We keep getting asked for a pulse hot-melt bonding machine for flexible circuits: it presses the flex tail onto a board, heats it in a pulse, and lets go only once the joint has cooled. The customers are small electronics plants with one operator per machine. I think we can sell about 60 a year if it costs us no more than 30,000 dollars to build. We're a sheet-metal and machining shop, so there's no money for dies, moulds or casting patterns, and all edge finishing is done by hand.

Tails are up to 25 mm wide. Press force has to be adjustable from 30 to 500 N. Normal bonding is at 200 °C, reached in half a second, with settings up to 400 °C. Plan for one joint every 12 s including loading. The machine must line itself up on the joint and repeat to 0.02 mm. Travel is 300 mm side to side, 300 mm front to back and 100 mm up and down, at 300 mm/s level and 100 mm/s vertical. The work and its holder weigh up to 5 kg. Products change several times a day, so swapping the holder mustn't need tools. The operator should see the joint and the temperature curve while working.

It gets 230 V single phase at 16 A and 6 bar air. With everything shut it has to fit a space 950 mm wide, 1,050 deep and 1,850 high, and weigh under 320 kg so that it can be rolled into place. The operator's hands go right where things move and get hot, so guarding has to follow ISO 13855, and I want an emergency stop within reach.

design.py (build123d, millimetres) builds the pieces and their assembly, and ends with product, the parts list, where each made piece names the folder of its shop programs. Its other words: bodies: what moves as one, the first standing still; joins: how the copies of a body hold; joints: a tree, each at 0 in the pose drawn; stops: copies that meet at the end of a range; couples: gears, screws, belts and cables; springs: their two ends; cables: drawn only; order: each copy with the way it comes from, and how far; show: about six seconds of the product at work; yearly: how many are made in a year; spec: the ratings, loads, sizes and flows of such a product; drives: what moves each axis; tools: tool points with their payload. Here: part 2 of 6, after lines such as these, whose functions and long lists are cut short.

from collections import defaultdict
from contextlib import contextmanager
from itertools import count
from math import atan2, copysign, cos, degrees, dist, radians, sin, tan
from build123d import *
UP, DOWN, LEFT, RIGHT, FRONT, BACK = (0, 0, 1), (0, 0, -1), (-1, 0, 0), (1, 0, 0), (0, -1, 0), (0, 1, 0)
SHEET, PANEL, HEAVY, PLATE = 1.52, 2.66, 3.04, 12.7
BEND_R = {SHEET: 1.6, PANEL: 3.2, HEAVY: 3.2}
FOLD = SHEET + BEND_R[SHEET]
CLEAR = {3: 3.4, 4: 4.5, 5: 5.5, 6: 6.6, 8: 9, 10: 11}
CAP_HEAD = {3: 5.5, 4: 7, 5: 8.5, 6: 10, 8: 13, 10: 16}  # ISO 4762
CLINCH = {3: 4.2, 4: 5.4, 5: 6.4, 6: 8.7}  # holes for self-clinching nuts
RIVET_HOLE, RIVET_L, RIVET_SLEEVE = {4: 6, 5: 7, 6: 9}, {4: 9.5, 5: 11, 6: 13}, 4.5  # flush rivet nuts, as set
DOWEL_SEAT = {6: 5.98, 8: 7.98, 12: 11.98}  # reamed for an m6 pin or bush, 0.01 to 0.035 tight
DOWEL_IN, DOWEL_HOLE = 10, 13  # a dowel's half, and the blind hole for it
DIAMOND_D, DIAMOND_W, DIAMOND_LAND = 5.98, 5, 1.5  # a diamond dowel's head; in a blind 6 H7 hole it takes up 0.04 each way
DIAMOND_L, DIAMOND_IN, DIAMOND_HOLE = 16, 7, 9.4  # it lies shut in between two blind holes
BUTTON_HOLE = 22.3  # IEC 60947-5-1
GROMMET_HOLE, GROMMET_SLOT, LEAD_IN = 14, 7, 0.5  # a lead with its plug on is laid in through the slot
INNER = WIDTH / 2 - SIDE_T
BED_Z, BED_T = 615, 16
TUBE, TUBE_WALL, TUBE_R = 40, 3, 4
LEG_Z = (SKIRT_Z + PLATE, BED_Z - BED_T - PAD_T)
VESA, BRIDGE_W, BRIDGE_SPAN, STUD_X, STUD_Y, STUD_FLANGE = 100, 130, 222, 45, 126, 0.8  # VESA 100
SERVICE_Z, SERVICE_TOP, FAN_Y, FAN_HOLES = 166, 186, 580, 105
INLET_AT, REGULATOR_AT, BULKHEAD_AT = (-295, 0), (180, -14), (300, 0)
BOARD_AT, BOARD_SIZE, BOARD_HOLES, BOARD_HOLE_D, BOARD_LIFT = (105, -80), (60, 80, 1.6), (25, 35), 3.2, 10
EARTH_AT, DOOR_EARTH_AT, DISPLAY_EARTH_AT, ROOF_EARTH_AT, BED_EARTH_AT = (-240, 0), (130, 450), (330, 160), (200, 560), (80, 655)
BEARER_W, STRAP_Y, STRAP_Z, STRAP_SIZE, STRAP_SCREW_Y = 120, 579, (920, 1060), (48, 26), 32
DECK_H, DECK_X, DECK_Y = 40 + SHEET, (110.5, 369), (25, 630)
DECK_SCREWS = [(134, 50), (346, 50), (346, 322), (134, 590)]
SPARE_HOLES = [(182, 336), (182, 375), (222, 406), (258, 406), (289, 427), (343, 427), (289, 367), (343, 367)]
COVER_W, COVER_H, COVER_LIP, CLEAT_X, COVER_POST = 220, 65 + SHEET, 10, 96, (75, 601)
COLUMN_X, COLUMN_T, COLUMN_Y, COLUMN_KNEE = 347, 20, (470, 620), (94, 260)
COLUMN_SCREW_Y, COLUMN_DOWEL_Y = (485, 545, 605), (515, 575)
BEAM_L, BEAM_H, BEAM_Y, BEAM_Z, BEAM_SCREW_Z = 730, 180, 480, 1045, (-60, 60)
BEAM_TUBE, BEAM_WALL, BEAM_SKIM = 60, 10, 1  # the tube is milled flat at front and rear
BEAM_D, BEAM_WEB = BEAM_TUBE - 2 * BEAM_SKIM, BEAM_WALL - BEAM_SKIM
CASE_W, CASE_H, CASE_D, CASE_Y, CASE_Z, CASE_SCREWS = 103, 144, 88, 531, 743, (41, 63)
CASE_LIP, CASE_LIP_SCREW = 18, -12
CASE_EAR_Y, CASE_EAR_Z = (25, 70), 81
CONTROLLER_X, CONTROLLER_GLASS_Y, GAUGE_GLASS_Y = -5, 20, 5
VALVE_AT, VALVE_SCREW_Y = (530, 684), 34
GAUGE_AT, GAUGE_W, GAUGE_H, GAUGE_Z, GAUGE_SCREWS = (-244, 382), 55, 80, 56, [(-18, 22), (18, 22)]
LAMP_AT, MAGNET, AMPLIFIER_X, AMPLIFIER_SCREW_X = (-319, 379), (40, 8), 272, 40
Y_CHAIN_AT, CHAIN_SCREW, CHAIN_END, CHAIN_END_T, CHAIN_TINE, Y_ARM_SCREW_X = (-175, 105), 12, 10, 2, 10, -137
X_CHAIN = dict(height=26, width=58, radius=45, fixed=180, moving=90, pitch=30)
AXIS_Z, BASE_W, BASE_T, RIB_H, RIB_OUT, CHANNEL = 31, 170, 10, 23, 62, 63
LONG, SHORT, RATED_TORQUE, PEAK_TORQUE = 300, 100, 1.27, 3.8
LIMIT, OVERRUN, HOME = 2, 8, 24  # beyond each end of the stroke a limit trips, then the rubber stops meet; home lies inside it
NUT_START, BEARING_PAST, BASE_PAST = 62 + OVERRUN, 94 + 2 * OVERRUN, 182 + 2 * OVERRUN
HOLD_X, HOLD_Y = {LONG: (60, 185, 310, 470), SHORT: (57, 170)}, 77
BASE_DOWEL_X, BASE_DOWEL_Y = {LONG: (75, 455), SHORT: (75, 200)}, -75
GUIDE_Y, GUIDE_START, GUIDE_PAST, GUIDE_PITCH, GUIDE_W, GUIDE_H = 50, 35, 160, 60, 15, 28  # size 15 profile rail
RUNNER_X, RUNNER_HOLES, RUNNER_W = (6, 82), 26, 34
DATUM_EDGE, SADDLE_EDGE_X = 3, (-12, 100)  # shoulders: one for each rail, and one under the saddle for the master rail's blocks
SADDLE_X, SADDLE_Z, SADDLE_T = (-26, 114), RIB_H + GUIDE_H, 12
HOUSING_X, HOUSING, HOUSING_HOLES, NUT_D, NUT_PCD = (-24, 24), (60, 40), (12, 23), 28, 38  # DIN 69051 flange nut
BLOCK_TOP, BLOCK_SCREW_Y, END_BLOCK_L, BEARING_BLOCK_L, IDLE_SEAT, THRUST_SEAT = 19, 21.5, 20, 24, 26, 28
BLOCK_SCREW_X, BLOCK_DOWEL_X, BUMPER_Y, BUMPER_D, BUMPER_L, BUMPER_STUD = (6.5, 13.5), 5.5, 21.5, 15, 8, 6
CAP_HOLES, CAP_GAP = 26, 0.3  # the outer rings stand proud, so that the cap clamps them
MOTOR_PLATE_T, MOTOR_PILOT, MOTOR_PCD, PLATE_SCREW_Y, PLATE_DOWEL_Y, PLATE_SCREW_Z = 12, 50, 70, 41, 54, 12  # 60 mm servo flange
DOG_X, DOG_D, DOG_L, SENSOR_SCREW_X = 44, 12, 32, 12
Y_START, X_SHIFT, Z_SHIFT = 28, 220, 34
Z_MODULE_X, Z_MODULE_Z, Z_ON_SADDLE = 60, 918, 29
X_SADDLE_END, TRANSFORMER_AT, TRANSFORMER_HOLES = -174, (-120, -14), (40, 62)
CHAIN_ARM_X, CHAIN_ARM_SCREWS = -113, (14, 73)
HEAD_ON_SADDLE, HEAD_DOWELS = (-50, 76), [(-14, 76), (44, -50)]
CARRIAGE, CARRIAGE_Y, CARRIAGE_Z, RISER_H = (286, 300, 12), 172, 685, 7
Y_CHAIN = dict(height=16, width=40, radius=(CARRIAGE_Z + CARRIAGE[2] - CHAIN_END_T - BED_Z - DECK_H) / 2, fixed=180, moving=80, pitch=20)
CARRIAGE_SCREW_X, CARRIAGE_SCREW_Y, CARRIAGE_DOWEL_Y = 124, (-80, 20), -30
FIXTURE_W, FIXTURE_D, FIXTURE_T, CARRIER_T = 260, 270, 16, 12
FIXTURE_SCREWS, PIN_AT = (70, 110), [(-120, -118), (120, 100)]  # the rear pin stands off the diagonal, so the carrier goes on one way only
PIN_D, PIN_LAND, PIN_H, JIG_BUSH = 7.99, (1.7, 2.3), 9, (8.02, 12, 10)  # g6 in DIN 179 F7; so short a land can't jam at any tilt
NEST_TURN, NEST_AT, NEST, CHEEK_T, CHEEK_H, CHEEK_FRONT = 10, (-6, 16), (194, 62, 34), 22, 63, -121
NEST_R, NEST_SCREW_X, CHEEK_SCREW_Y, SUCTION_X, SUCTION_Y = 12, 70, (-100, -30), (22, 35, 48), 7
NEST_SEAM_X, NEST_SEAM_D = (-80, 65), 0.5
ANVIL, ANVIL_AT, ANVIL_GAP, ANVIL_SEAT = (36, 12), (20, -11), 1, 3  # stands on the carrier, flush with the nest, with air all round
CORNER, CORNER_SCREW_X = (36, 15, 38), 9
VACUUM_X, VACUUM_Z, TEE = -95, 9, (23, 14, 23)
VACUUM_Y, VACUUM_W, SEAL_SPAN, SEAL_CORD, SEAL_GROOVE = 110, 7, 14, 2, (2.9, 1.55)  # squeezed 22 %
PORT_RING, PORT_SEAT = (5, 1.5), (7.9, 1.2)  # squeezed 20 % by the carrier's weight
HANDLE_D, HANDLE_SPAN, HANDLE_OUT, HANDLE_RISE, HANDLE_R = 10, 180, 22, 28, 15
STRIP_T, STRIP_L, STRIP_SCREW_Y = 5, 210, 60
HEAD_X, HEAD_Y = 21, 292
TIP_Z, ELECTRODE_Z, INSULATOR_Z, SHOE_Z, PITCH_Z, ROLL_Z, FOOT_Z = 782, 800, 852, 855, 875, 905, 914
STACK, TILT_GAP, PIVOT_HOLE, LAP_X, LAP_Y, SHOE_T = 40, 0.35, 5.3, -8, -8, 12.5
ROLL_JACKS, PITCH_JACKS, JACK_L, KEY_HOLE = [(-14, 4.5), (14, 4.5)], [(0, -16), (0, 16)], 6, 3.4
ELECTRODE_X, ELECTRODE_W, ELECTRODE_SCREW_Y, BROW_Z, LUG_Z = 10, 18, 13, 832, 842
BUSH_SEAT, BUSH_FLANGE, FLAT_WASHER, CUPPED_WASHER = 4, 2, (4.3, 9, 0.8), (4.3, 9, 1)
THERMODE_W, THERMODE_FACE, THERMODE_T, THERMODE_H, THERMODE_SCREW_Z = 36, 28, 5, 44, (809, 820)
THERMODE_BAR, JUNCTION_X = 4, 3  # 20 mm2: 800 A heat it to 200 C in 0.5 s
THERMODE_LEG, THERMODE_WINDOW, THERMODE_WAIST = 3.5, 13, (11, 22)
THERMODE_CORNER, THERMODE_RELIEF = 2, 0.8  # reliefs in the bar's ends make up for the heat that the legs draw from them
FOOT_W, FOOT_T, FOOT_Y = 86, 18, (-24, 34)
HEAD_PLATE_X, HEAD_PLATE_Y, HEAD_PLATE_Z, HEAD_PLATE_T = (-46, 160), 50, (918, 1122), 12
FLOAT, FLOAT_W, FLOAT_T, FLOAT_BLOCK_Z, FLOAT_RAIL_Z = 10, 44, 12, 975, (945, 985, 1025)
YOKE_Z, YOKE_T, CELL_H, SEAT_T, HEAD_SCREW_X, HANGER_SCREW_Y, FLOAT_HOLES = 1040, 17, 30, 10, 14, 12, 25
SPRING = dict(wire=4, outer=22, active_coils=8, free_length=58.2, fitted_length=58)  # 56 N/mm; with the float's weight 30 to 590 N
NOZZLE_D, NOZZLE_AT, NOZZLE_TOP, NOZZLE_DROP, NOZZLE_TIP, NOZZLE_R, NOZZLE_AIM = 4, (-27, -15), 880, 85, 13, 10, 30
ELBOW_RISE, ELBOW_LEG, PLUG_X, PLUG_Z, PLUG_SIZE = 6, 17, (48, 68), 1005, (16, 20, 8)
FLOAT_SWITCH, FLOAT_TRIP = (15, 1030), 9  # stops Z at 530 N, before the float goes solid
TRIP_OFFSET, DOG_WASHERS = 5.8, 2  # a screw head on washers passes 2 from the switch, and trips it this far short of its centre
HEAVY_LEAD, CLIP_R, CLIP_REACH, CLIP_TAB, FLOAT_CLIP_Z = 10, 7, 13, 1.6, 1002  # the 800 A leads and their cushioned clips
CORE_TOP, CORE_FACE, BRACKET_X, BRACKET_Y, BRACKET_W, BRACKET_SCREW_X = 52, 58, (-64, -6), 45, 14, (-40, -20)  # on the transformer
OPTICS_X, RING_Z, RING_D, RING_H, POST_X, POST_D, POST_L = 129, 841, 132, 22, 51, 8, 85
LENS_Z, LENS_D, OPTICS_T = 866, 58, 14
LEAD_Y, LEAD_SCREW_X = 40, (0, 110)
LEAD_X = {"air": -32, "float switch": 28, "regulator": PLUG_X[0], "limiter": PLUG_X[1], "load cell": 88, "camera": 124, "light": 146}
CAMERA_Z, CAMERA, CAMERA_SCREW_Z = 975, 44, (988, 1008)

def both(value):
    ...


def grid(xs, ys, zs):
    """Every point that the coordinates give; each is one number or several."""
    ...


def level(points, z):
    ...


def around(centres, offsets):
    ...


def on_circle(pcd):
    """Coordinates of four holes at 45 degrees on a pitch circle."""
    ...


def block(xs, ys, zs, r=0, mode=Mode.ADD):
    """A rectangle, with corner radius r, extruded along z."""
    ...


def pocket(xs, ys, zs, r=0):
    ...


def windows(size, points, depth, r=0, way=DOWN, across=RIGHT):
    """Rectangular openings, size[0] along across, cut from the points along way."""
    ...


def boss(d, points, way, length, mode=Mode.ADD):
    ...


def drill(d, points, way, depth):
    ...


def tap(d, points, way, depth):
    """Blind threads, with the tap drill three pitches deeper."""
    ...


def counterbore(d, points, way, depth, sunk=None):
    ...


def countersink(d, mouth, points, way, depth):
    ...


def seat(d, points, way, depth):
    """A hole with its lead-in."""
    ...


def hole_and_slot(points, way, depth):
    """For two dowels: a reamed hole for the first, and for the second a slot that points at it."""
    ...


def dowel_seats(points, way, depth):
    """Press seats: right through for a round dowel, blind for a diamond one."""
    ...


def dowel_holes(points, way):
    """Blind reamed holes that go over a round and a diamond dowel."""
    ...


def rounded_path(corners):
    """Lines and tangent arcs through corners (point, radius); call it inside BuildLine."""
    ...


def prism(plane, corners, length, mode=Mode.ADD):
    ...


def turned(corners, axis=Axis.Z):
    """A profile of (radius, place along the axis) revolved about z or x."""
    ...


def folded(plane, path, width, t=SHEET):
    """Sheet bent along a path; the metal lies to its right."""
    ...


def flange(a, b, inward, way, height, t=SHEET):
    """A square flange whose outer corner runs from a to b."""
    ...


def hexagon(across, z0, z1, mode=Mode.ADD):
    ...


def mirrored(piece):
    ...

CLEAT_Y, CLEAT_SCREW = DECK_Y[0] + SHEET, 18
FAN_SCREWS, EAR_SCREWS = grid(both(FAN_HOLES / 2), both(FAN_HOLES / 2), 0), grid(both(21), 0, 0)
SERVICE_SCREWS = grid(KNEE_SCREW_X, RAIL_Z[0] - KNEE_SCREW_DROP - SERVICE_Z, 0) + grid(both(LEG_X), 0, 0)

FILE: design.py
def make_service_panel():
    with BuildPart() as p:
        block(both(INNER - 2), (LEG_Z[0] + 1 - SERVICE_Z, SERVICE_TOP - SERVICE_Z), (-SHEET, 0), 3)
        windows((33, 25), level([INLET_AT], 0), SHEET, 2)  # IEC 60320 C20
        drill(4, level([EARTH_AT], 0), DOWN, SHEET)
        drill(BUTTON_HOLE, level([BULKHEAD_AT], 0), DOWN, SHEET)
        drill(CLEAR[4], SERVICE_SCREWS, DOWN, SHEET)
        drill(CLINCH[3], around([INLET_AT], EAR_SCREWS), DOWN, SHEET)
        drill(CLINCH[4], around([REGULATOR_AT], EAR_SCREWS), DOWN, SHEET)
    return p.part


# ---------------------------------------------------------------- work bay

def deck():
    """The right-hand deck without its small holes, top face at z = 0."""
    (x0, x1), (y0, y1), notch = DECK_X, DECK_Y, COLUMN_Y[0] - 2
    with BuildPart() as p:
        block((x0 + FOLD, x1 - FOLD), (y0 + FOLD, notch), (-SHEET, 0))
        block((x0 + FOLD, COLUMN_X - COLUMN_T / 2 - 2), (notch, y1), (-SHEET, 0))
        flange((x0 + FOLD, y0, 0), (x1 - FOLD, y0, 0), BACK, DOWN, DECK_H - 0.5)
        block(DECK_X, (y0, y0 + SHEET), (0.5 - DECK_H, -FOLD - 1))
        flange((x0, y0 + FOLD, 0), (x0, y1, 0), RIGHT, DOWN, DECK_H - 0.5)
        flange((x1, y0 + FOLD, 0), (x1, notch, 0), LEFT, DOWN, DECK_H - 0.5)
        drill(CLEAR[4], level(DECK_SCREWS, 0), DOWN, SHEET)
    return p.part


def make_right_deck():
    with BuildPart() as p:
        add(deck())
        drill(3.5, level(SPARE_HOLES, 0), DOWN, SHEET)
    return p.part


CHAIN_FOOT = (Y_CHAIN_AT[0], Y_CHAIN_AT[1] + Y_CHAIN["fixed"] + CHAIN_END)
DECK_NUTS = around([GAUGE_AT], GAUGE_SCREWS) + around([CHAIN_FOOT], grid(both(CHAIN_SCREW), 0, 0))


def make_left_deck():
    with BuildPart() as p:
        add(mirrored(deck()))
        drill(CLINCH[4], DECK_NUTS, DOWN, SHEET)
    return p.part


def make_slide_cover():
    x, (y0, y1) = COVER_W / 2, DECK_Y
    with BuildPart() as p:
        block(both(x - FOLD), (y0 + FOLD, y1), (-SHEET, 0))
        flange((FOLD - x, y0, 0), (x - FOLD, y0, 0), BACK, DOWN, COVER_H - 0.5)
        block(both(x), (y0, y0 + SHEET), (0.5 - COVER_H, -FOLD - 1))
        for s in both(1):
            flange((s * x, y0 + FOLD, 0), (s * x, y1, 0), (-s, 0, 0), DOWN, COVER_LIP)
        drill(CLEAR[4], grid(both(CLEAT_X), y0, 7 - COVER_H), BACK, SHEET)
        drill(CLEAR[4], grid(both(COVER_POST[0]), COVER_POST[1], 0), DOWN, SHEET)
    return p.part


def make_cover_cleat():
    with BuildPart() as p:
        block(both(8), (0, 26), (0, 14), 1)
        tap(4, [(0, 0, 7)], BACK, 9)
        drill(CLEAR[5], [(0, CLEAT_SCREW, 0)], UP, 14)
    return p.part


def make_controller_case():
    """x = 0 on the column's face, y = 0 at the front."""
    z, ear, r = CASE_H / 2, CASE_EAR_Z + 7, BEND_R[SHEET]
    with BuildPart() as p:
        path = [(-SHEET, -ear), (-SHEET, -z, r), (-CASE_W, -z, FOLD), (-CASE_W, z, FOLD), (-SHEET, z, r), (-SHEET, ear)]
        folded(Plane.XZ.offset(-CASE_D), path, CASE_D - FOLD - 1)
        for s in both(1):
            block((FOLD + 1 - CASE_W, -FOLD - 1), (FOLD, FOLD + 1), (s * z, s * (z - SHEET)))
            flange((FOLD + 1 - CASE_W, 0, s * z), (-FOLD - 1, 0, s * z), BACK, (0, 0, -s), 16)
        drill(CLINCH[4], around([(-CASE_W / 2, 0, 0)], grid(both(CASE_SCREWS[0]), 0, both(CASE_SCREWS[1]))), BACK, SHEET)
        drill(CLEAR[4], grid(0, CASE_EAR_Y, both(CASE_EAR_Z)), LEFT, SHEET)
    return p.part


def make_controller_front():
    """Its right edge is folded forward and screwed to the column."""
    x, y = CASE_W / 2, CASE_H / 2
    with BuildPart() as p:
        block((0.5 - x, x - FOLD), both(y), (-SHEET, 0))
        flange((x, -y, -SHEET), (x, y, -SHEET), LEFT, UP, CASE_LIP)
        windows((45, 92), [(CONTROLLER_X, 0, 0)], SHEET)  # IEC 61554, 48 x 96
        drill(CLEAR[4], grid(both(CASE_SCREWS[0]), both(CASE_SCREWS[1]), 0), DOWN, SHEET)
        drill(CLEAR[4], grid(x, both(CASE_SCREWS[1]), -CASE_LIP_SCREW - SHEET), LEFT, SHEET)
    return p.part


def make_gauge_bracket():
    with BuildPart() as p:
        folded(Plane.YZ.offset(-GAUGE_W / 2), [(32, 0), (0, 0, PANEL + BEND_R[PANEL]), (0, GAUGE_H)], GAUGE_W, PANEL)
        windows((31, 31), [(0, 0, GAUGE_Z)], PANEL, 0, BACK)
        drill(CLEAR[4], level(GAUGE_SCREWS, 0), UP, PANEL)
    return p.part


CHAIN_HEAD_Y = Y_CHAIN_AT[1] + Y_CHAIN["moving"] + CHAIN_END
CHAIN_HEAD_SCREWS = grid([Y_CHAIN_AT[0] + x for x in both(CHAIN_SCREW)], 0, 0)
Y_ARM_SCREWS = grid(Y_ARM_SCREW_X, both(CHAIN_SCREW), 0)


def make_y_chain_arm():
    """Lies on the carriage plate's left margin; the chain's end hangs under it, so that its links pass below the handle."""
    with BuildPart() as p:
        block([Y_ARM_SCREW_X + x for x in both(6.5)], both(20), (0, HEAVY), 2)
        block((Y_CHAIN_AT[0] - 20, Y_ARM_SCREW_X), both(CHAIN_END - 0.5), (0, HEAVY), 2)
        drill(CLINCH[4], CHAIN_HEAD_SCREWS, UP, HEAVY)
        drill(CLEAR[4], Y_ARM_SCREWS, UP, HEAVY)
    return p.part


CHAIN_ARM_TOP = BEAM_H / 2 + 2 * X_CHAIN["radius"]
CHAIN_ARM_REACH = SADDLE_Z + SADDLE_T + BEAM_D / 2


def make_x_chain_arm():  # from the X saddle's front face, at the screw's height
    with BuildPart() as p:
        path = [(-HEAVY, CHAIN_ARM_SCREWS[1] - 10), (-HEAVY, CHAIN_ARM_TOP, HEAVY + BEND_R[HEAVY]), (CHAIN_ARM_REACH + 28, CHAIN_ARM_TOP)]
        folded(Plane.YZ.offset(-22), path, 44, HEAVY)
        drill(CLEAR[5], grid(both(CHAIN_ARM_SCREWS[0]), 0, CHAIN_ARM_SCREWS[1]), FRONT, HEAVY)
        drill(CLINCH[4], around([(0, CHAIN_ARM_REACH, CHAIN_ARM_TOP)], grid(0, both(CHAIN_SCREW), 0)), DOWN, HEAVY)
    return p.part


# ---------------------------------------------------------------- bridge

def make_column():
    """Tapped through for the controller case, the valves and the cable straps, so that one piece serves both sides."""
    (y0, y1), (low, high), top, face = COLUMN_Y, COLUMN_KNEE, BEAM_Z + BEAM_H / 2 - BED_Z, BEAM_Y + BEAM_D
    x = -COLUMN_T / 2
    with BuildPart() as p:
        prism(Plane.YZ.offset(x), [(y0, 0), (y1, 0), (y1, top), (face, top), (face, high, 40), (y0, low)], COLUMN_T)
        tap(8, grid(0, COLUMN_SCREW_Y, 0), UP, 18)
        dowel_holes(grid(0, COLUMN_DOWEL_Y, 0), UP)
        drill(DOWEL_SEAT[6], [(0, face, BEAM_Z - BED_Z)], BACK, DOWEL_HOLE)
        tap(8, grid(0, face, [BEAM_Z - BED_Z + z for z in BEAM_SCREW_Z]), BACK, 23)
        drill(4, around([(x, CASE_Y, CASE_Z - BED_Z)], grid(0, CASE_EAR_Y, both(CASE_EAR_Z)) + grid(0, CASE_LIP_SCREW, both(CASE_SCREWS[1]))), RIGHT, COLUMN_T)
        drill(4, around(grid(x, STRAP_Y, [z - BED_Z for z in STRAP_Z]), grid(0, both(STRAP_SCREW_Y), 0)), RIGHT, COLUMN_T)
        drill(4, around([(x, VALVE_AT[0], VALVE_AT[1] - BED_Z)], grid(0, both(VALVE_SCREW_Y), 0)), RIGHT, COLUMN_T)
    return p.part


X_START = Z_MODULE_X - Z_ON_SADDLE - X_SHIFT - NUT_START


def make_beam():  # front face at y = 0
    with BuildPart() as p:
        block(both(BEAM_L / 2), (0, BEAM_D), both(BEAM_H / 2))
        pocket(both(BEAM_L / 2), (BEAM_WEB, BEAM_D - BEAM_WEB), both(BEAM_H / 2 - BEAM_WALL))
        drill(CLEAR[8], grid(both(COLUMN_X), 0, BEAM_SCREW_Z), BACK, BEAM_D)
        drill(CAP_HEAD[8] + 0.5, grid(both(COLUMN_X), 0, BEAM_SCREW_Z), BACK, BEAM_WEB)  # the heads pass the front wall and clamp the rear one
        drill(5, grid([X_START + x for x in HOLD_X[LONG]], 0, both(HOLD_Y)), BACK, BEAM_WEB)
        drill(DOWEL_SEAT[6], grid([X_START + x for x in BASE_DOWEL_X[LONG]], 0, BASE_DOWEL_Y), BACK, BEAM_WEB)
        hole_and_slot(grid(both(COLUMN_X), BEAM_D, 0), FRONT, BEAM_WEB)
        drill(4, around([(X_CHAIN_FOOT, BEAM_D / 2, BEAM_H / 2)], grid(0, both(CHAIN_SCREW), 0)), DOWN, BEAM_WALL)
        drill(4, around([(AMPLIFIER_X, BEAM_D / 2, -BEAM_H / 2)], grid(both(AMPLIFIER_SCREW_X), 0, 0)), UP, BEAM_WALL)
    return p.part


X_CHAIN_HEAD = Z_MODULE_X - Z_ON_SADDLE + CHAIN_ARM_X
X_CHAIN_BEND = X_CHAIN_HEAD + CHAIN_END + X_CHAIN["moving"]
X_CHAIN_FOOT = X_CHAIN_BEND - X_CHAIN["fixed"] - CHAIN_END


# ---------------------------------------------------------------- screw modules

def rail_holes(travel):
    """From the rail's end, centred on its length."""
    length = travel + GUIDE_PAST
    gaps = (length - 20) // GUIDE_PITCH
    return [(length - gaps * GUIDE_PITCH) / 2 + k * GUIDE_PITCH for k in range(gaps + 1)]


def block_screws(travel):
    return (BLOCK_SCREW_X[0], travel + BEARING_PAST + BLOCK_SCREW_X[1])


def block_dowels(travel):
    return grid(travel + BEARING_PAST + BLOCK_DOWEL_X, both(BLOCK_SCREW_Y), BASE_T)


def sensor_places(travel):
    """Limit, home, limit; the dog's edge trips them. The upright module homes at the top, clear of the fixture."""
    home = HOME if travel == LONG else travel - HOME
    return [NUT_START + DOG_X + x for x in (-LIMIT - DOG_D / 2, home, travel + LIMIT + DOG_D / 2)]


def module_base(travel):
    length = travel + BASE_PAST
    with BuildPart() as p:
        block((0, length), both(BASE_W / 2), (0, BASE_T))
        for s in both(1):
            block((0, length), (s * CHANNEL / 2, s * RIB_OUT), (BASE_T, RIB_H))
            block((0, length), (s * (GUIDE_Y + GUIDE_W / 2), s * RIB_OUT), (RIB_H, RIB_H + DATUM_EDGE))
        tap(4, grid([GUIDE_START + x for x in rail_holes(travel)], both(GUIDE_Y), RIB_H), DOWN, 9)
        drill(5, grid(block_screws(travel), both(BLOCK_SCREW_Y), 0), UP, BASE_T)
        drill(3, grid([x + SENSOR_SCREW_X for x in sensor_places(travel)], HOLD_Y, 0), UP, BASE_T)
        drill(CLEAR[5], grid(HOLD_X[travel], both(HOLD_Y), 0), UP, BASE_T)
        hole_and_slot(grid(BASE_DOWEL_X[travel][::-1], BASE_DOWEL_Y, 0), UP, BASE_T)  # the hole lies by the thrust bearing
        dowel_seats(block_dowels(travel), DOWN, BASE_T)
        drill(5.8, block_dowels(travel)[1:], DOWN, DIAMOND_IN + 0.6)  # the reamer's pilot
        tap(5, grid(length, both(PLATE_SCREW_Y), PLATE_SCREW_Z), LEFT, 11)
        drill(DOWEL_SEAT[6], grid(length, both(PLATE_DOWEL_Y), PLATE_SCREW_Z), LEFT, DOWEL_HOLE)
    return p.part


def make_long_base():
    return module_base(LONG)


def make_short_base():
    return module_base(SHORT)


def support_block(length, screw_x, bumper_face, bumper_way):
    """Origin on the screw's axis. The base's channel locates it, with 0.1 of play."""
    block((0, length), both(CHANNEL / 2 - 0.05), (BASE_T - AXIS_Z, BLOCK_TOP))
    counterbore(5, grid(screw_x, both(BLOCK_SCREW_Y), BLOCK_TOP), DOWN, 40, 7.5)
    tap(4, grid(bumper_face, both(BUMPER_Y), 0), bumper_way, BUMPER_STUD + 1.1)


def make_end_block():
    with BuildPart() as p:
        support_block(END_BLOCK_L, BLOCK_SCREW_X[0], END_BLOCK_L, LEFT)
        drill(20, [(0, 0, 0)], RIGHT, END_BLOCK_L)
        seat(IDLE_SEAT, [(END_BLOCK_L, 0, 0)], LEFT, 9)  # bearing 6000, H7; it floats as the screw warms
    return p.part


def make_bearing_block():
    length = BEARING_BLOCK_L - CAP_GAP
    with BuildPart() as p:
        support_block(length, BLOCK_SCREW_X[1], 0, RIGHT)
        drill(23, [(0, 0, 0)], RIGHT, length)
        seat(THRUST_SEAT, [(length, 0, 0)], LEFT, 16 - CAP_GAP)  # two bearings 7001, H7
        tap(3, grid(length, both(CAP_HOLES / 2), both(CAP_HOLES / 2)), LEFT, 9)
        dowel_holes(grid(BLOCK_DOWEL_X, both(BLOCK_SCREW_Y), BASE_T - AXIS_Z), UP)  # the dowels take the screw's thrust
    return p.part


def make_bearing_cap():
    with BuildPart() as p:
        block(both(18), both(18), (0, HEAVY), 4)
        drill(23, [(0, 0, 0)], UP, HEAVY)
        drill(CLEAR[3], grid(both(CAP_HOLES / 2), both(CAP_HOLES / 2), 0), UP, HEAVY)
    return p.part


def make_nut_housing():
    (x0, x1), (w, h) = HOUSING_X, HOUSING
    with BuildPart() as p:
        block(HOUSING_X, both(w / 2), both(h / 2))
        seat(NUT_D, [(x0, 0, 0)], RIGHT, x1 - x0)
        tap(5, grid(x0, on_circle(NUT_PCD), on_circle(NUT_PCD)), RIGHT, 12)
        tap(5, grid(both(HOUSING_HOLES[0]), both(HOUSING_HOLES[1]), h / 2), DOWN, 12)
    return p.part


def make_motor_plate():
    z = PLATE_SCREW_Z - AXIS_Z
    with BuildPart() as p:
        prism(Plane.YZ, [(-RIB_OUT, -AXIS_Z), (RIB_OUT, -AXIS_Z), (RIB_OUT, RIB_H - AXIS_Z), (32, 30.5), (-32, 30.5), (-RIB_OUT, RIB_H - AXIS_Z)], MOTOR_PLATE_T)
        seat(MOTOR_PILOT, [(MOTOR_PLATE_T, 0, 0)], LEFT, MOTOR_PLATE_T)
        drill(5, grid(0, on_circle(MOTOR_PCD), on_circle(MOTOR_PCD)), RIGHT, MOTOR_PLATE_T)
        drill(CLEAR[5], grid(0, both(PLATE_SCREW_Y), z), RIGHT, MOTOR_PLATE_T)
        hole_and_slot(grid(0, both(PLATE_DOWEL_Y), z), RIGHT, MOTOR_PLATE_T)
    return p.part


def make_sensor_dog():
    with BuildPart() as p:
        boss(DOG_D, [(0, 0, 0)], UP, DOG_L)
        chamfer(p.edges().filter_by(GeomType.CIRCLE).sort_by(Axis.Z)[-1], LEAD_IN)
        tap(5, [(0, 0, DOG_L)], DOWN, 12)
    return p.part


RUNNER_SCREWS = around(grid(RUNNER_X, both(GUIDE_Y), SADDLE_T), grid(both(RUNNER_HOLES / 2), both(RUNNER_HOLES / 2), 0))
NUT_SCREWS = grid(both(HOUSING_HOLES[0]), both(HOUSING_HOLES[1]), SADDLE_T)
SADDLE_EDGE_Y = (-GUIDE_Y - RUNNER_W / 2 - DATUM_EDGE, -GUIDE_Y - RUNNER_W / 2)


def saddle_seat():
    """Every saddle has its origin over the middle of the nut housing."""
    block(SADDLE_EDGE_X, SADDLE_EDGE_Y, (-DATUM_EDGE, 0))
    counterbore(4, RUNNER_SCREWS, DOWN, SADDLE_T)
    counterbore(5, NUT_SCREWS + [(DOG_X, HOLD_Y, SADDLE_T)], DOWN, SADDLE_T)


def make_y_saddle():
    """Passes under the slide cover, and rises beside it to the carriage plate."""
    top, middle, edge = SADDLE_T + RISER_H, CARRIAGE_Y - Y_START - NUT_START, COVER_W / 2 + 4
    with BuildPart() as p:
        block(SADDLE_X, both(CARRIAGE[0] / 2 - 5), (0, top))
        pocket(SADDLE_X, both(edge), (SADDLE_T, top))
        for s in both(1):
            pocket(SADDLE_X, (s * (edge - 9), s * edge), (4, top))
        saddle_seat()
        drill(5, grid([middle + y for y in CARRIAGE_SCREW_Y], both(CARRIAGE_SCREW_X), 0), UP, top)
        drill(DOWEL_SEAT[6], grid(middle + CARRIAGE_DOWEL_Y, both(CARRIAGE_SCREW_X), 0), UP, top)
    return p.part


TRANSFORMER_SCREWS = around([TRANSFORMER_AT], grid(both(TRANSFORMER_HOLES[0]), both(TRANSFORMER_HOLES[1]), 0))
ARM_SCREWS = around([(CHAIN_ARM_X, CHAIN_ARM_SCREWS[1])], grid(both(CHAIN_ARM_SCREWS[0]), 0, 0))


def make_x_saddle():
    with BuildPart() as p:
        block((X_SADDLE_END, SADDLE_X[1]), both(BASE_W / 2), (0, SADDLE_T), 3)
        saddle_seat()
        drill(5, grid([Z_ON_SADDLE + y for y in both(HOLD_Y)], [Z_MODULE_Z + x - BEAM_Z for x in HOLD_X[SHORT]], 0), UP, SADDLE_T)
        drill(DOWEL_SEAT[6], grid(Z_ON_SADDLE - BASE_DOWEL_Y, [Z_MODULE_Z + x - BEAM_Z for x in BASE_DOWEL_X[SHORT]], 0), UP, SADDLE_T)
        drill(5, TRANSFORMER_SCREWS + ARM_SCREWS, UP, SADDLE_T)
    return p.part


def make_z_saddle():
    with BuildPart() as p:
        block(SADDLE_X, (SADDLE_EDGE_Y[0], BASE_W / 2), (0, SADDLE_T), 3)
        saddle_seat()
        drill(5, grid(RUNNER_X, HEAD_ON_SADDLE, 0), UP, SADDLE_T)
        drill(DOWEL_SEAT[6], level(HEAD_DOWELS, 0), UP, SADDLE_T)
    return p.part


# ---------------------------------------------------------------- carriage and fixture, from their middle

def make_carriage_plate():
    w, d, t = CARRIAGE
    with BuildPart() as p:
        block(both(w / 2), both(d / 2), (0, t), 1)
        counterbore(5, grid(both(CARRIAGE_SCREW_X), CARRIAGE_SCREW_Y, t), DOWN, t)
        hole_and_slot(grid(both(CARRIAGE_SCREW_X), CARRIAGE_DOWEL_Y, 0), UP, t)  # under the fixture base
        drill(5, grid(both(FIXTURE_SCREWS[0]), both(FIXTURE_SCREWS[1]), 0), UP, t)
        drill(4, grid((6 - w / 2, 0, w / 2 - 6), 6 - d / 2, 0), UP, t)
        tap(4, grid((-78, -60, 60, 78), -d / 2, t / 2), BACK, 8)
        drill(4, around([(0, CHAIN_HEAD_Y - CARRIAGE_Y, 0)], Y_ARM_SCREWS), UP, t)
    return p.part


def on_nest(points):
    """Points of the nest, which stands turned, as seen from the carrier's middle."""
    return [tuple(Vector(NEST_AT) + Vector(p).rotate(Axis.Z, NEST_TURN)) for p in points]


SUCTION, ANVIL_PLACE = on_nest([(SUCTION_X[1], SUCTION_Y), ANVIL_AT])
CHEEK_X = (NEST[0] + CHEEK_T) / 2
CORNER_AT = ((NEST[0] - CORNER[0]) / 2, (NEST[1] + CORNER[1]) / 2)
NEST_SCREWS = on_nest(grid(both(NEST_SCREW_X), 0, 0) + grid(both(CHEEK_X), CHEEK_SCREW_Y, 0) + around([CORNER_AT], grid(both(CORNER_SCREW_X), 0, 0)))
BASE_DUCT = Location(((VACUUM_X + SUCTION[0]) / 2, (VACUUM_Y + SUCTION[1]) / 2, 0), degrees(atan2(SUCTION[1] - VACUUM_Y, SUCTION[0] - VACUUM_X)))
BASE_DUCT_L, NEST_DUCT_L = dist((VACUUM_X, VACUUM_Y), SUCTION[:2]), SUCTION_X[-1] - SUCTION_X[0]


def vacuum_duct(place, length, depth):  # a slot in the underside, with an O-ring's groove round it
    with BuildSketch(Plane(place)) as duct:
        SlotCenterToCenter(length, VACUUM_W)
    extrude(duct.sketch, depth, mode=Mode.SUBTRACT)
    with BuildSketch(Plane(place)) as groove:
        SlotCenterToCenter(length, SEAL_SPAN + SEAL_GROOVE[0])
        SlotCenterToCenter(length, SEAL_SPAN - SEAL_GROOVE[0], mode=Mode.SUBTRACT)
    extrude(groove.sketch, SEAL_GROOVE[1], mode=Mode.SUBTRACT)

def make_fixture_base():
    t, back, port = FIXTURE_T, FIXTURE_D / 2, [(*SUCTION[:2], FIXTURE_T)]
    with BuildPart() as p:
        block(both(FIXTURE_W / 2), both(back), (0, t), 1)
        counterbore(5, grid(both(FIXTURE_SCREWS[0]), both(FIXTURE_SCREWS[1]), t), DOWN, t)
        drill(DOWEL_SEAT[8], level(PIN_AT, 0), UP, t)
        vacuum_duct(BASE_DUCT, BASE_DUCT_L, VACUUM_Z + 3)
        drill(5, [(VACUUM_X, back, VACUUM_Z)], FRONT, 7)
        drill(4.2, [(VACUUM_X, back, VACUUM_Z)], FRONT, back - VACUUM_Y)
        drill(3.4, port, DOWN, t)
        drill(PORT_SEAT[0], port, DOWN, PORT_SEAT[1])
    return p.part


def make_carrier():
    with BuildPart() as p:
        block(both(FIXTURE_W / 2), both(FIXTURE_D / 2), (0, CARRIER_T), 1)
        seat(DOWEL_SEAT[JIG_BUSH[1]], level(PIN_AT, 0), UP, CARRIER_T)
        windows([size + 0.2 for size in ANVIL], [(*ANVIL_PLACE[:2], CARRIER_T)], ANVIL_SEAT, 3.5, across=Vector(RIGHT).rotate(Axis.Z, NEST_TURN))
        counterbore(5, NEST_SCREWS, UP, CARRIER_T)
        drill(4.5, [SUCTION], UP, CARRIER_T)
        for s in both(1):
            tap(4, grid(s * FIXTURE_W / 2, both(STRIP_SCREW_Y), CARRIER_T / 2), (-s, 0, 0), 9)
    return p.part


def nest_block():
    length, d, h = NEST
    with BuildPart() as p:
        block(both(length / 2), both(d / 2), (0, h))
        fillet(p.edges().filter_by(Axis.X).group_by(Axis.Z)[-1].sort_by(Axis.Y)[0], NEST_R)
        block((-length / 2 + 6, 4), (d / 2 - 16, d / 2), (h, h + 6), 5)
        windows([size + 2 * ANVIL_GAP for size in ANVIL], level([ANVIL_AT], h), h, 5)
        drill(3.5, grid(SUCTION_X, SUCTION_Y, 0), UP, h)
        drill(7, [(58, -d / 2, 5.5)], BACK, 10)
        vacuum_duct(Pos(SUCTION_X[1], SUCTION_Y, 0), NEST_DUCT_L, 3)
        tap(5, grid(both(NEST_SCREW_X), 0, 0), UP, 16)
    return p.part


def make_nest():
    front, v = -NEST[1] / 2, NEST_SEAM_D
    with BuildPart() as p:
        add(nest_block())
        for x in NEST_SEAM_X:
            prism(Plane.XY, [(x - v, front), (x + v, front), (x, front + v)], NEST[2], Mode.SUBTRACT)
    return p.part


def make_anvil():
    with BuildPart() as p:
        block(both(ANVIL[0] / 2), both(ANVIL[1] / 2), (-ANVIL_SEAT, NEST[2]))
        chamfer(p.edges().filter_by(Axis.Z), 3)
    return p.part


def make_round_pin():  # its cone finds the bush from 3 mm aside
    r, (low, high) = PIN_D / 2, PIN_LAND
    with BuildPart() as p:
        turned([*shank(8, FIXTURE_T), (4, 0), (r - 0.5, 0), (r, low), (r, high), (1, PIN_H), (0, PIN_H)])
    return p.part


def make_diamond_pin():  # relieved along x
    with BuildPart() as p:
        add(make_round_pin())
        for s in both(1):
            prism(Plane.XY, [(s * 3.2, 0), (s * 0.6, 5), (s * 5, 5), (s * 5, -5), (s * 0.6, -5)], PIN_H, Mode.SUBTRACT)
    return p.part


def make_jig_bush():
    bore, outside, length = JIG_BUSH
    with BuildPart() as p:
        boss(outside, [(0, 0, 0)], UP, length)
        seat(bore, [(0, 0, 0)], UP, length)
    return p.part


def make_corner_block():
    """Behind the nest; it sweeps up to the right cheek's ear."""
    w, d, low = CORNER
    with BuildPart() as p:
        prism(Plane.XZ.offset(-d / 2), [(-w / 2, 0), (w / 2, 0), (w / 2, CHEEK_H), (w / 2 - 4, CHEEK_H), (2, low + 6, 22), (-w / 2, low)], d)
        tap(5, grid(both(CORNER_SCREW_X), 0, 0), UP, 16)
    return p.part


def cheek(rear):
    """A wall beside the nest; rear is its outline from the foot of its back edge to the end of its crown."""
    with BuildPart() as p:
        prism(Plane.YZ.offset(-CHEEK_T / 2), [(CHEEK_FRONT, 0), *rear, (CHEEK_FRONT + 10, CHEEK_H), (CHEEK_FRONT, CHEEK_H - 4)], CHEEK_T)
        tap(5, grid(0, CHEEK_SCREW_Y, 0), UP, 16)
    return p.part


def make_left_cheek():
    return cheek([(NEST[1] / 2, 0), (NEST[1] / 2, NEST[2]), (-10, CHEEK_H)])


def make_right_cheek():
    return cheek([(46, 0), (46, CHEEK_H + 3, 3), (10, CHEEK_H + 3), (0, CHEEK_H - 6, 12), (-34, CHEEK_H - 6, 12), (-42, CHEEK_H)])


HANDLE_PATH = [(x, s * HANDLE_SPAN / 2, z) for s in both(1) for x, z in [(0, 0), (HANDLE_OUT, 0), (HANDLE_OUT + HANDLE_RISE, HANDLE_RISE)][::-s]]


def bent_rod(points, r, d, bore=0):
    with BuildLine() as centre:
        rounded_path([(Vector(point), r) for point in points])
    with BuildSketch(Plane(points[0], z_dir=Vector(points[1]) - Vector(points[0]))) as section:
        Circle(d / 2)
        if bore:
            Circle(bore / 2, mode=Mode.SUBTRACT)
    sweep(section.sketch, centre.wire())
    return centre.wire()


def make_handle():
    with BuildPart() as p:
        bent_rod(HANDLE_PATH, HANDLE_R, HANDLE_D)
        tap(4, grid(0, both(HANDLE_SPAN / 2), 0), RIGHT, 9)
    return p.part


def make_handle_strip():
    with BuildPart() as p:
        block((0, STRIP_T), both(STRIP_L / 2), both(CARRIER_T / 2))
        countersink(CLEAR[4], 9, grid(0, both(HANDLE_SPAN / 2), 0), RIGHT, STRIP_T)
        drill(CLEAR[4], grid(0, both(STRIP_SCREW_Y), 0), RIGHT, STRIP_T)
    return p.part


# ---------------------------------------------------------------- head and optics

def on_head(points):
    """Points of the Z saddle as x and z of the head."""
    return [(Z_MODULE_X - HEAD_X - y, Z_MODULE_Z + NUT_START + Z_SHIFT + x) for x, y in points]


HEAD_SCREWS = on_head([(x, y) for x in RUNNER_X for y in HEAD_ON_SADDLE])
YOKE_SCREWS = [(x, YOKE_Z + YOKE_T / 2) for x in both(HEAD_SCREW_X)]
OPTICS_SCREWS = [(OPTICS_X + x, HEAD_PLATE_Z[0] + OPTICS_T / 2) for x in both(HEAD_SCREW_X)]
FLOAT_Y, FLOAT_PLATE_Z = FOOT_Y[1] - FLOAT_T / 2, FOOT_Z + FOOT_T
FLOAT_DOG = (FLOAT_SWITCH[0], FOOT_Y[1], FLOAT_SWITCH[1] - FLOAT_TRIP - TRIP_OFFSET)


def make_head_plate():  # front face at y = 0
    t, low = HEAD_PLATE_T, HEAD_PLATE_Z[0]
    with BuildPart() as p:
        block(HEAD_PLATE_X, (0, t), (0, HEAD_PLATE_Z[1] - low))
        drill(CLEAR[5], [(x, 0, z - low) for x, z in HEAD_SCREWS], BACK, t)
        hole_and_slot([(x, 0, z - low) for x, z in on_head(HEAD_DOWELS)], BACK, t)
        drill(3, [(0, 0, z - low) for z in FLOAT_RAIL_Z] + grid(PLUG_X, 0, PLUG_Z + PLUG_SIZE[1] / 2 - low), BACK, t)
        drill(3, [(FLOAT_SWITCH[0] + SENSOR_SCREW_X, 0, FLOAT_SWITCH[1] - low)], BACK, t)
        tap(4, grid(LEAD_SCREW_X, t / 2, HEAD_PLATE_Z[1] - low), DOWN, 9)
        counterbore(5, [(x, t, z - low) for x, z in YOKE_SCREWS + OPTICS_SCREWS], FRONT, t)
        counterbore(4, [(OPTICS_X, t, z - low) for z in CAMERA_SCREW_Z], FRONT, t)
    return p.part


def make_lead_guide():  # holds the head's leads by their grommets
    holes = grid(list(LEAD_X.values()), LEAD_Y, 0)
    with BuildPart() as p:
        block(HEAD_PLATE_X, (LEAD_Y - 12, HEAD_PLATE_Y + HEAD_PLATE_T - 1), (0, SHEET), 2)
        drill(GROMMET_HOLE, holes, UP, SHEET)
        windows((GROMMET_SLOT, 20), around(holes, [(0, -10, 0)]), SHEET, way=UP)
        drill(CLEAR[4], grid(LEAD_SCREW_X, HEAD_PLATE_Y + HEAD_PLATE_T / 2, 0), UP, SHEET)
    return p.part


LUG_MOUTHS = {"Angled lug": ((0, 14, 14), UP), "Straight lug": ((0, 24, 9.5), BACK)}
SECONDARY, SECONDARY_TURN, CORE_EARTH = [(-16, 0, 100), (16, 0, 120)], (90, 45), (-20, CORE_TOP, 32)
BRACKET_SCREWS = grid(BRACKET_SCREW_X, BRACKET_Y, CORE_FACE)
BRACKET_CLIPS = [(x, BRACKET_Y, post[2] + LUG_MOUTHS["Straight lug"][0][2] - CLIP_REACH) for x, post in zip(BRACKET_X, SECONDARY)]


def make_lead_bracket():  # anchors both 800 A leads to the transformer
    (x0, x1), (left, right), r = BRACKET_X, (clip[2] + 7 for clip in BRACKET_CLIPS), BEND_R[HEAVY]
    path = [(x0 + HEAVY, left), (x0 + HEAVY, CORE_FACE + HEAVY, r), (x1, CORE_FACE + HEAVY, r), (x1, right)]
    with BuildPart() as p:
        folded(Plane.XZ.offset(-BRACKET_Y - BRACKET_W / 2), path, BRACKET_W, HEAVY)
        drill(CLEAR[4], BRACKET_SCREWS, UP, HEAVY)
        drill(4, BRACKET_CLIPS, RIGHT, HEAVY)
    return p.part


def make_float_plate():
    height = YOKE_Z - FLOAT - FLOAT_PLATE_Z
    with BuildPart() as p:
        block(both(FLOAT_W / 2), both(FLOAT_T / 2), (0, height))
        counterbore(3, around([(0, -FLOAT_T / 2, FLOAT_BLOCK_Z - FLOAT_PLATE_Z)], grid(both(FLOAT_HOLES / 2), 0, both(FLOAT_HOLES / 2))), BACK, FLOAT_T)
        tap(5, grid(both(HEAD_SCREW_X), 0, 0), UP, 10)
        tap(5, [(0, 0, height)], DOWN, 12)
        drill(5, [(FLOAT_DOG[0], FLOAT_T / 2, FLOAT_DOG[2] - FLOAT_PLATE_Z)], FRONT, FLOAT_T)
        for s in both(1):
            tap(4, [(s * FLOAT_W / 2, 0, FLOAT_CLIP_Z - FLOAT_PLATE_Z)], (-s, 0, 0), 10)
    return p.part


def make_float_foot():
    with BuildPart() as p:
        block(both(FOOT_W / 2), FOOT_Y, (0, FOOT_T), 1)
        counterbore(5, grid(both(HEAD_SCREW_X), FLOAT_Y, 0) + [(0, 0, 0)], UP, FOOT_T)
        counterbore(4, grid(both(HEAD_SCREW_X), HANGER_SCREW_Y, FOOT_T), DOWN, FOOT_T)
        drill(KEY_HOLE, level(ROLL_JACKS + PITCH_JACKS, 0), UP, FOOT_T)
        tap(3, [(0, FOOT_Y[0], FOOT_T / 2)], BACK, 3)
    return p.part


def make_spring_yoke():
    with BuildPart() as p:
        block(both(FLOAT_W / 2), (-16, HEAD_PLATE_Y), (0, YOKE_T))
        drill(CLEAR[5], [(0, 0, 0)], UP, YOKE_T)
        drill(CLEAR[6], [(0, FLOAT_Y, 0)], UP, YOKE_T)
        tap(5, grid(both(HEAD_SCREW_X), HEAD_PLATE_Y, YOKE_T / 2), FRONT, 12)
    return p.part


SEAT_PROFILE = [(12, 0), (12, SEAT_T), (6.5, SEAT_T), (6.5, SEAT_T + 5), (5.5, SEAT_T + 6)]


def make_spring_seat():
    with BuildPart() as p:
        turned([(2.5, 0), *SEAT_PROFILE, (2.5, SEAT_T + 6)])
    return p.part


def make_force_spring():
    with BuildPart() as p:
        boss(SPRING["outer"], [(0, 0, 0)], UP, SPRING["fitted_length"])
        drill(SPRING["outer"] - 2 * SPRING["wire"], [(0, 0, 0)], UP, SPRING["fitted_length"])
    return p.part


def make_level_hanger():
    """Origin on the roll pivot."""
    z = FOOT_Z - ROLL_Z
    with BuildPart() as p:
        block(both(STACK / 2), (0, STACK / 2), both(z))
        drill(5, [(0, 0, 0)], BACK, 9.5)
        drill(4.2, [(0, 0, 0)], BACK, 10.7)
        drill(4, level(ROLL_JACKS, z), DOWN, 2 * z)
        drill(KEY_HOLE, level(PITCH_JACKS[1:], z), DOWN, 2 * z)
        tap(4, grid(both(HEAD_SCREW_X), HANGER_SCREW_Y, z), DOWN, 9)
    return p.part


def make_level_cross():
    """Origin on the roll pivot. Two jack screws set each tilt and carry the pressing moment; a shoulder stops it at one degree."""
    half, pitch, shoulder, sole = STACK / 2, PITCH_Z - ROLL_Z, ROLL_Z - FOOT_Z - TILT_GAP, SHOE_Z + SHOE_T + TILT_GAP - ROLL_Z
    with BuildPart() as p:
        block(both(half), both(half), (pitch + 8, shoulder))
        block(both(8), (LAP_Y, 0), (shoulder, 7))
        block((LAP_X, half), both(half), (sole, pitch + 8))
        drill(PIVOT_HOLE, [(0, 0, 0)], FRONT, -LAP_Y)
        drill(5, [(LAP_X, 0, pitch)], RIGHT, half - LAP_X)
        drill(4, level(PITCH_JACKS, sole), UP, JACK_L + 2)
        drill(3.3, level(PITCH_JACKS, sole), UP, shoulder - sole)
        drill(2.5, [(0, -half, pitch + 5)], BACK, half + PITCH_JACKS[0][1])
        tap(3, grid(both(12), -half, shoulder - 6), BACK, 6)
    return p.part


ELECTRODE_SCREWS = [(x, y) for x in both(ELECTRODE_X) for y in both(ELECTRODE_SCREW_Y)]


def make_level_shoe():
    half, pitch = STACK / 2, PITCH_Z - SHOE_Z
    with BuildPart() as p:
        block(both(half), both(half), (0, SHOE_T))
        block((-half, LAP_X), both(7), (SHOE_T, pitch + 6))
        drill(PIVOT_HOLE, [(-half, 0, pitch)], RIGHT, half + LAP_X)
        drill(6.1, level(ELECTRODE_SCREWS, 0), UP, SHOE_T)
        drill(11, level(ELECTRODE_SCREWS, SHOE_T), DOWN, SHOE_T - BUSH_SEAT)
        drill(2.5, [(3, -half, 8)], BACK, 3)
        tap(3, grid(-half, both(4), 6), RIGHT, 7)
    return p.part


BUSH_PROFILE, BUSH_BORE = [(5.25, 0), (5.25, BUSH_FLANGE), (3, BUSH_FLANGE), (3, 8.5), (2.7, 8.8)], 4.2


def make_insulating_bush():
    with BuildPart() as p:
        turned([(BUSH_BORE / 2, 0), *BUSH_PROFILE, (BUSH_BORE / 2, BUSH_PROFILE[-1][1])])
    return p.part


def make_insulator():
    with BuildPart() as p:
        block(both(STACK / 2), both(STACK / 2), (0, SHOE_Z - INSULATOR_Z), 1)
        drill(6.1, level(ELECTRODE_SCREWS, 0), UP, SHOE_Z - INSULATOR_Z)
    return p.part


def electrode_side(width):
    """The stepped outline that electrodes and separator share; the thermode bears up against the step, on the stack's axis."""
    half, blade = STACK / 2, THERMODE_T / 2
    step, brow, top = (z - ELECTRODE_Z for z in (TIP_Z + THERMODE_H, BROW_Z, INSULATOR_Z))
    prism(Plane.YZ.offset(-width / 2), [(blade, 0), (half, 0), (half, top), (-half, top), (-half, brow), (-blade, brow), (-blade, step), (blade, step)], width)


def make_electrode():
    with BuildPart() as p:
        electrode_side(ELECTRODE_W)
        tap(4, grid(0, both(ELECTRODE_SCREW_Y), INSULATOR_Z - ELECTRODE_Z), DOWN, 10.5)
        tap(4, grid(0, THERMODE_T / 2, [z - ELECTRODE_Z for z in THERMODE_SCREW_Z]), BACK, 9)
        drill(6, [(-ELECTRODE_W / 2, 0, LUG_Z - ELECTRODE_Z)], RIGHT, ELECTRODE_W)
    return p.part


def make_separator():
    with BuildPart() as p:
        electrode_side(2 * ELECTRODE_X - ELECTRODE_W)
    return p.part


def make_thermode(stock=0.0):
    """The slit and window leave two thin legs and a bar, which the current heats. Working face at y = 0, once its stock is ground off."""
    w, face, r, (low, high) = THERMODE_W / 2, THERMODE_FACE / 2, THERMODE_CORNER, THERMODE_WAIST
    with BuildPart() as p:
        prism(Plane.XY, [(-face, -stock), (face, -stock), (face, low, 6), (w, high), (w, THERMODE_H), (-w, THERMODE_H), (-w, high), (-face, low, 6)], THERMODE_T)
        drill(CLEAR[4], grid(both(ELECTRODE_X), [z - TIP_Z for z in THERMODE_SCREW_Z], 0), UP, THERMODE_T)
        pocket(both(face - THERMODE_LEG), (THERMODE_BAR, THERMODE_WINDOW), (0, THERMODE_T), r)  # milled, not wire-eroded
        drill(2 * r, grid(both(face - THERMODE_LEG - r), THERMODE_BAR - THERMODE_RELIEF + r, 0), UP, THERMODE_T)
        pocket(both(1.25), (8, THERMODE_H), (0, THERMODE_T))
    return p.part


def make_nozzle_clamp():
    """x and y from the stack's axis."""
    x, (tube_x, tube_y) = -STACK / 2, NOZZLE_AT
    with BuildPart() as p:
        block((x - 11, x), (tube_y - 9, 9), (0, 12))
        drill(NOZZLE_D + 0.1, [(tube_x, tube_y, 0)], UP, 12)
        drill(CLEAR[3], grid(x, both(4), 6), LEFT, 11)
        drill(3, [(tube_x, tube_y - 9, 6)], BACK, 9)
    return p.part


NOZZLE_TURN = 45
NOZZLE_PATH = [(0, 0, 0), (0, 0, -NOZZLE_DROP), (NOZZLE_TIP * sin(radians(NOZZLE_TURN)), 0, -NOZZLE_DROP - NOZZLE_TIP * cos(radians(NOZZLE_TURN)))]


def make_cooling_nozzle():
    with BuildPart() as p:
        bent_rod(NOZZLE_PATH, NOZZLE_R, NOZZLE_D, NOZZLE_D - 1)
    return p.part


def make_optics_bracket():
    """Origin on the lens's axis."""
    reach = POST_X + 11
    with BuildPart() as p:
        half = [(reach, -8), (reach, 8), (31, 8, 6), (31, HEAD_PLATE_Y)]
        prism(Plane.XY, [*half, *[(-c[0], *c[1:]) for c in half[::-1]], (-31, -8, 6), (-31, -32, 16), (31, -32, 16), (31, -8, 6)], OPTICS_T)
        drill(50, [(0, 0, 0)], UP, OPTICS_T)
        drill(POST_D + 0.1, grid(both(POST_X), 0, 0), UP, OPTICS_T)
        for s in both(1):
            drill(4, [(s * reach, 0, OPTICS_T / 2)], (-s, 0, 0), 11)
        tap(5, grid(both(HEAD_SCREW_X), HEAD_PLATE_Y, OPTICS_T / 2), FRONT, 12)
    return p.part


def make_light_post():
    with BuildPart() as p:
        boss(POST_D, [(0, 0, 0)], UP, POST_L)
        tap(4, [(0, 0, 0)], UP, 10)
    return p.part


def make_camera_block():
    with BuildPart() as p:
        block(both(15), (CAMERA / 2, HEAD_PLATE_Y), (3, 43))
        drill(CLEAR[4], grid(0, HEAD_PLATE_Y, [z - CAMERA_Z for z in CAMERA_SCREW_Z]), FRONT, HEAD_PLATE_Y)
    return p.part


def make_brake_board():
    w, h, t = BOARD_SIZE
    with BuildPart() as p:
        block(both(w / 2), both(h / 2), (0, t))
        drill(BOARD_HOLE_D, grid(both(BOARD_HOLES[0]), both(BOARD_HOLES[1]), 0), UP, t)
    return p.part


# ---------------------------------------------------------------- standard parts

def shank(d, length):
    return [(0, -length), (0.4 * d, -length), (d / 2, 0.1 * d - length)]


def make_cap_screw(d, length):  # ISO 4762
    r = CAP_HEAD[d] / 2
    with BuildPart() as p:
        turned([*shank(d, length), (d / 2, 0), (r, 0), (r, 0.9 * d), (r - 0.1 * d, d), (0, d)])
        hexagon({3: 2.5, 4: 3, 5: 4, 6: 5, 8: 6, 10: 8}[d], 0.45 * d, d, Mode.SUBTRACT)
    return p.part


def make_button_screw(d, length):  # ISO 7380
    with BuildPart() as p:
        turned([*shank(d, length), (d / 2, 0), (0.95 * d, 0), (0.95 * d, 0.08 * d), (0.75 * d, 0.4 * d, 0.8 * d), (0.39 * d, 0.55 * d), (0, 0.55 * d)])
        hexagon({3: 2, 4: 2.5, 5: 3, 6: 4}[d], 0.22 * d, d, Mode.SUBTRACT)
    return p.part


def make_sunk_screw(d, length):  # ISO 10642
    with BuildPart() as p:
        turned([*shank(d, length), (d / 2, -0.62 * d), (1.12 * d, 0), (0, 0)])
        hexagon({4: 2.5, 5: 3}[d], -0.44 * d, 0, Mode.SUBTRACT)
    return p.part


def make_nut(d, across, height):
    with BuildPart() as p:
        hexagon(across, 0, height)
        drill(d, [(0, 0, 0)], UP, height)
    return p.part


def make_nylon_nut(d, across, height, overall):  # ISO 10511
    with BuildPart() as p:
        hexagon(across, 0, height)
        boss(across - 1, [(0, 0, 0)], UP, overall)
        drill(d, [(0, 0, 0)], UP, overall)
    return p.part


def make_rivet_nut(d):  # as set, with its bulge behind the tube's wall
    r, sleeve = RIVET_HOLE[d] / 2, d / 2 + 0.3
    with BuildPart() as p:
        turned([(sleeve, 0), (r + LEAD_IN, 0), (r, -LEAD_IN), (r, -TUBE_WALL), (r + 1.5, -TUBE_WALL), (r + 1.5, -RIVET_SLEEVE), (r, -RIVET_SLEEVE),
                (r, -RIVET_L[d]), (d / 2, -RIVET_L[d]), (d / 2, -RIVET_SLEEVE), (sleeve, -RIVET_SLEEVE)])
    return p.part


def make_clinch_nut(d):
    body, height = {3: (6.3, 1.5), 4: (7.9, 2), 5: (8.7, 2), 6: (11, 4)}[d]
    with BuildPart() as p:
        turned([(d / 2, -0.9), (CLINCH[d] / 2, -0.9), (CLINCH[d] / 2, 0), (body / 2, 0), (body / 2, height), (d / 2, height)])
    return p.part


def make_dowel(d, length):  # ISO 2338
    with BuildPart() as p:
        boss(d, [(0, 0, 0)], UP, length)
        chamfer(p.edges().filter_by(GeomType.CIRCLE), 0.1 * d)
    return p.part


def make_diamond_dowel(d, length):  # the head is relieved along x, and the round shank ends just under the face
    r, x, neck = DIAMOND_D / 2, DIAMOND_LAND / 2, DIAMOND_IN - LEAD_IN
    y = (r * r - x * x) ** 0.5
    with BuildPart() as p:
        boss(d, [(0, 0, 0)], UP, neck)
        boss(DIAMOND_D, [(0, 0, neck)], UP, length - neck)
        rims = p.edges().filter_by(GeomType.CIRCLE).sort_by(Axis.Z)
        chamfer([rims[0], rims[-1]], 0.1 * d)
        for s in both(1):
            relief = [(s * DIAMOND_W / 2, 0), (s * x, y), (s * x, d), (s * d, d), (s * d, -d), (s * x, -d), (s * x, -y)]
            prism(Plane.XY.offset(neck), relief, length - neck, Mode.SUBTRACT)
    return p.part


def make_set_screw(d, length):  # ISO 4026
    with BuildPart() as p:
        turned([*shank(d, length), (d / 2, 0), (0, 0)])
        hexagon(d / 2, -d / 2, 0, Mode.SUBTRACT)
    return p.part


def make_threaded_rod(d, length):
    with BuildPart() as p:
        turned([*shank(d, length), (d / 2, 0), (0, 0)])
    return p.part


def make_clinch_stud():
    with BuildPart() as p:
        turned([(0, 0), (2, 0), (2, 9.5), (1.55, 10), (0, 10)])
    return p.part


def make_weld_stud():
    with BuildPart() as p:
        turned([(0, 0), (4.5, 0), (4.5, STUD_FLANGE), (2, STUD_FLANGE), (2, 9.5), (1.55, 10), (0, 10)])
    return p.part


def make_spacer(d, across, height, stem):
    """Hexagon spacer: a male stem below z = 0, a thread in its top."""
    with BuildPart() as p:
        hexagon(across, 0, height)
        boss(d, [(0, 0, 0)], DOWN, stem)
        drill(d, [(0, 0, height)], DOWN, 2 * d + 1)
    return p.part


def make_ring(bore, outside, width):
    with BuildPart() as p:
        boss(outside, [(0, 0, 0)], UP, width)
        drill(bore, [(0, 0, 0)], UP, width)
    return p.part


def make_port_seal():
    with BuildPart() as p:
        Torus(sum(PORT_RING) / 2, PORT_RING[1] / 2)
    return p.part


def make_duct_seal(length):  # an O-ring as it lies in its oval groove
    with BuildPart() as p:
        with BuildSketch(mode=Mode.PRIVATE) as oval:
            SlotCenterToCenter(length, SEAL_SPAN)
        with BuildSketch(Plane((0, SEAL_SPAN / 2, 0), z_dir=RIGHT)) as cord:
            Circle(SEAL_CORD / 2)
        sweep(cord.sketch, oval.wire())
    return p.part


# ---------------------------------------------------------------- bought drive parts

def rail_section(w, h, play=0.0):
    """A profile rail's outline, with a ball track in each flank."""
    x, top = w / 2 + play, h + play
    half = [(x, 0), (x, h - 6.5 + play), (x - 1.5, h - 5 + play), (x - 1.5, h - 4 - play), (x, h - 2.5 - play), (x, top)]
    return half + [(-u, v) for u, v in half[::-1]]


def make_guide_rail(travel):
    with BuildPart() as p:
        prism(Plane.YZ, rail_section(GUIDE_W, 15), travel + GUIDE_PAST)
        drill(4.5, grid(rail_holes(travel), 0, 15), DOWN, 15)
        drill(7.5, grid(rail_holes(travel), 0, 15), DOWN, 5.3)
    return p.part


def make_guide_block():
    with BuildPart() as p:
        block(both(19.7), both(RUNNER_W / 2), (4.3, GUIDE_H))
        block(both(30.7), both(16.5), (4.5, GUIDE_H - 1))  # end caps and wipers
        prism(Plane.YZ.offset(-31), rail_section(GUIDE_W, 15, 0.04), 62, Mode.SUBTRACT)
        drill(4, grid(both(RUNNER_HOLES / 2), both(RUNNER_HOLES / 2), GUIDE_H), DOWN, 6)
    return p.part


def make_float_rail():
    holes = grid([z - FLOAT_RAIL_Z[1] for z in FLOAT_RAIL_Z], 0, 10)
    with BuildPart() as p:
        prism(Plane.YZ.offset(-50), rail_section(15, 10), 100)
        drill(3.5, holes, DOWN, 10)
        drill(6, holes, DOWN, 4.5)
    return p.part


def make_float_block():
    with BuildPart() as p:
        block(both(21.7), both(16), (4, 16))
        block(both(29.4), both(15.5), (4.2, 15.5))
        prism(Plane.YZ.offset(-30), rail_section(15, 10, 0.04), 60, Mode.SUBTRACT)
        drill(3, grid(both(FLOAT_HOLES / 2), both(FLOAT_HOLES / 2), 16), DOWN, 4.5)
    return p.part
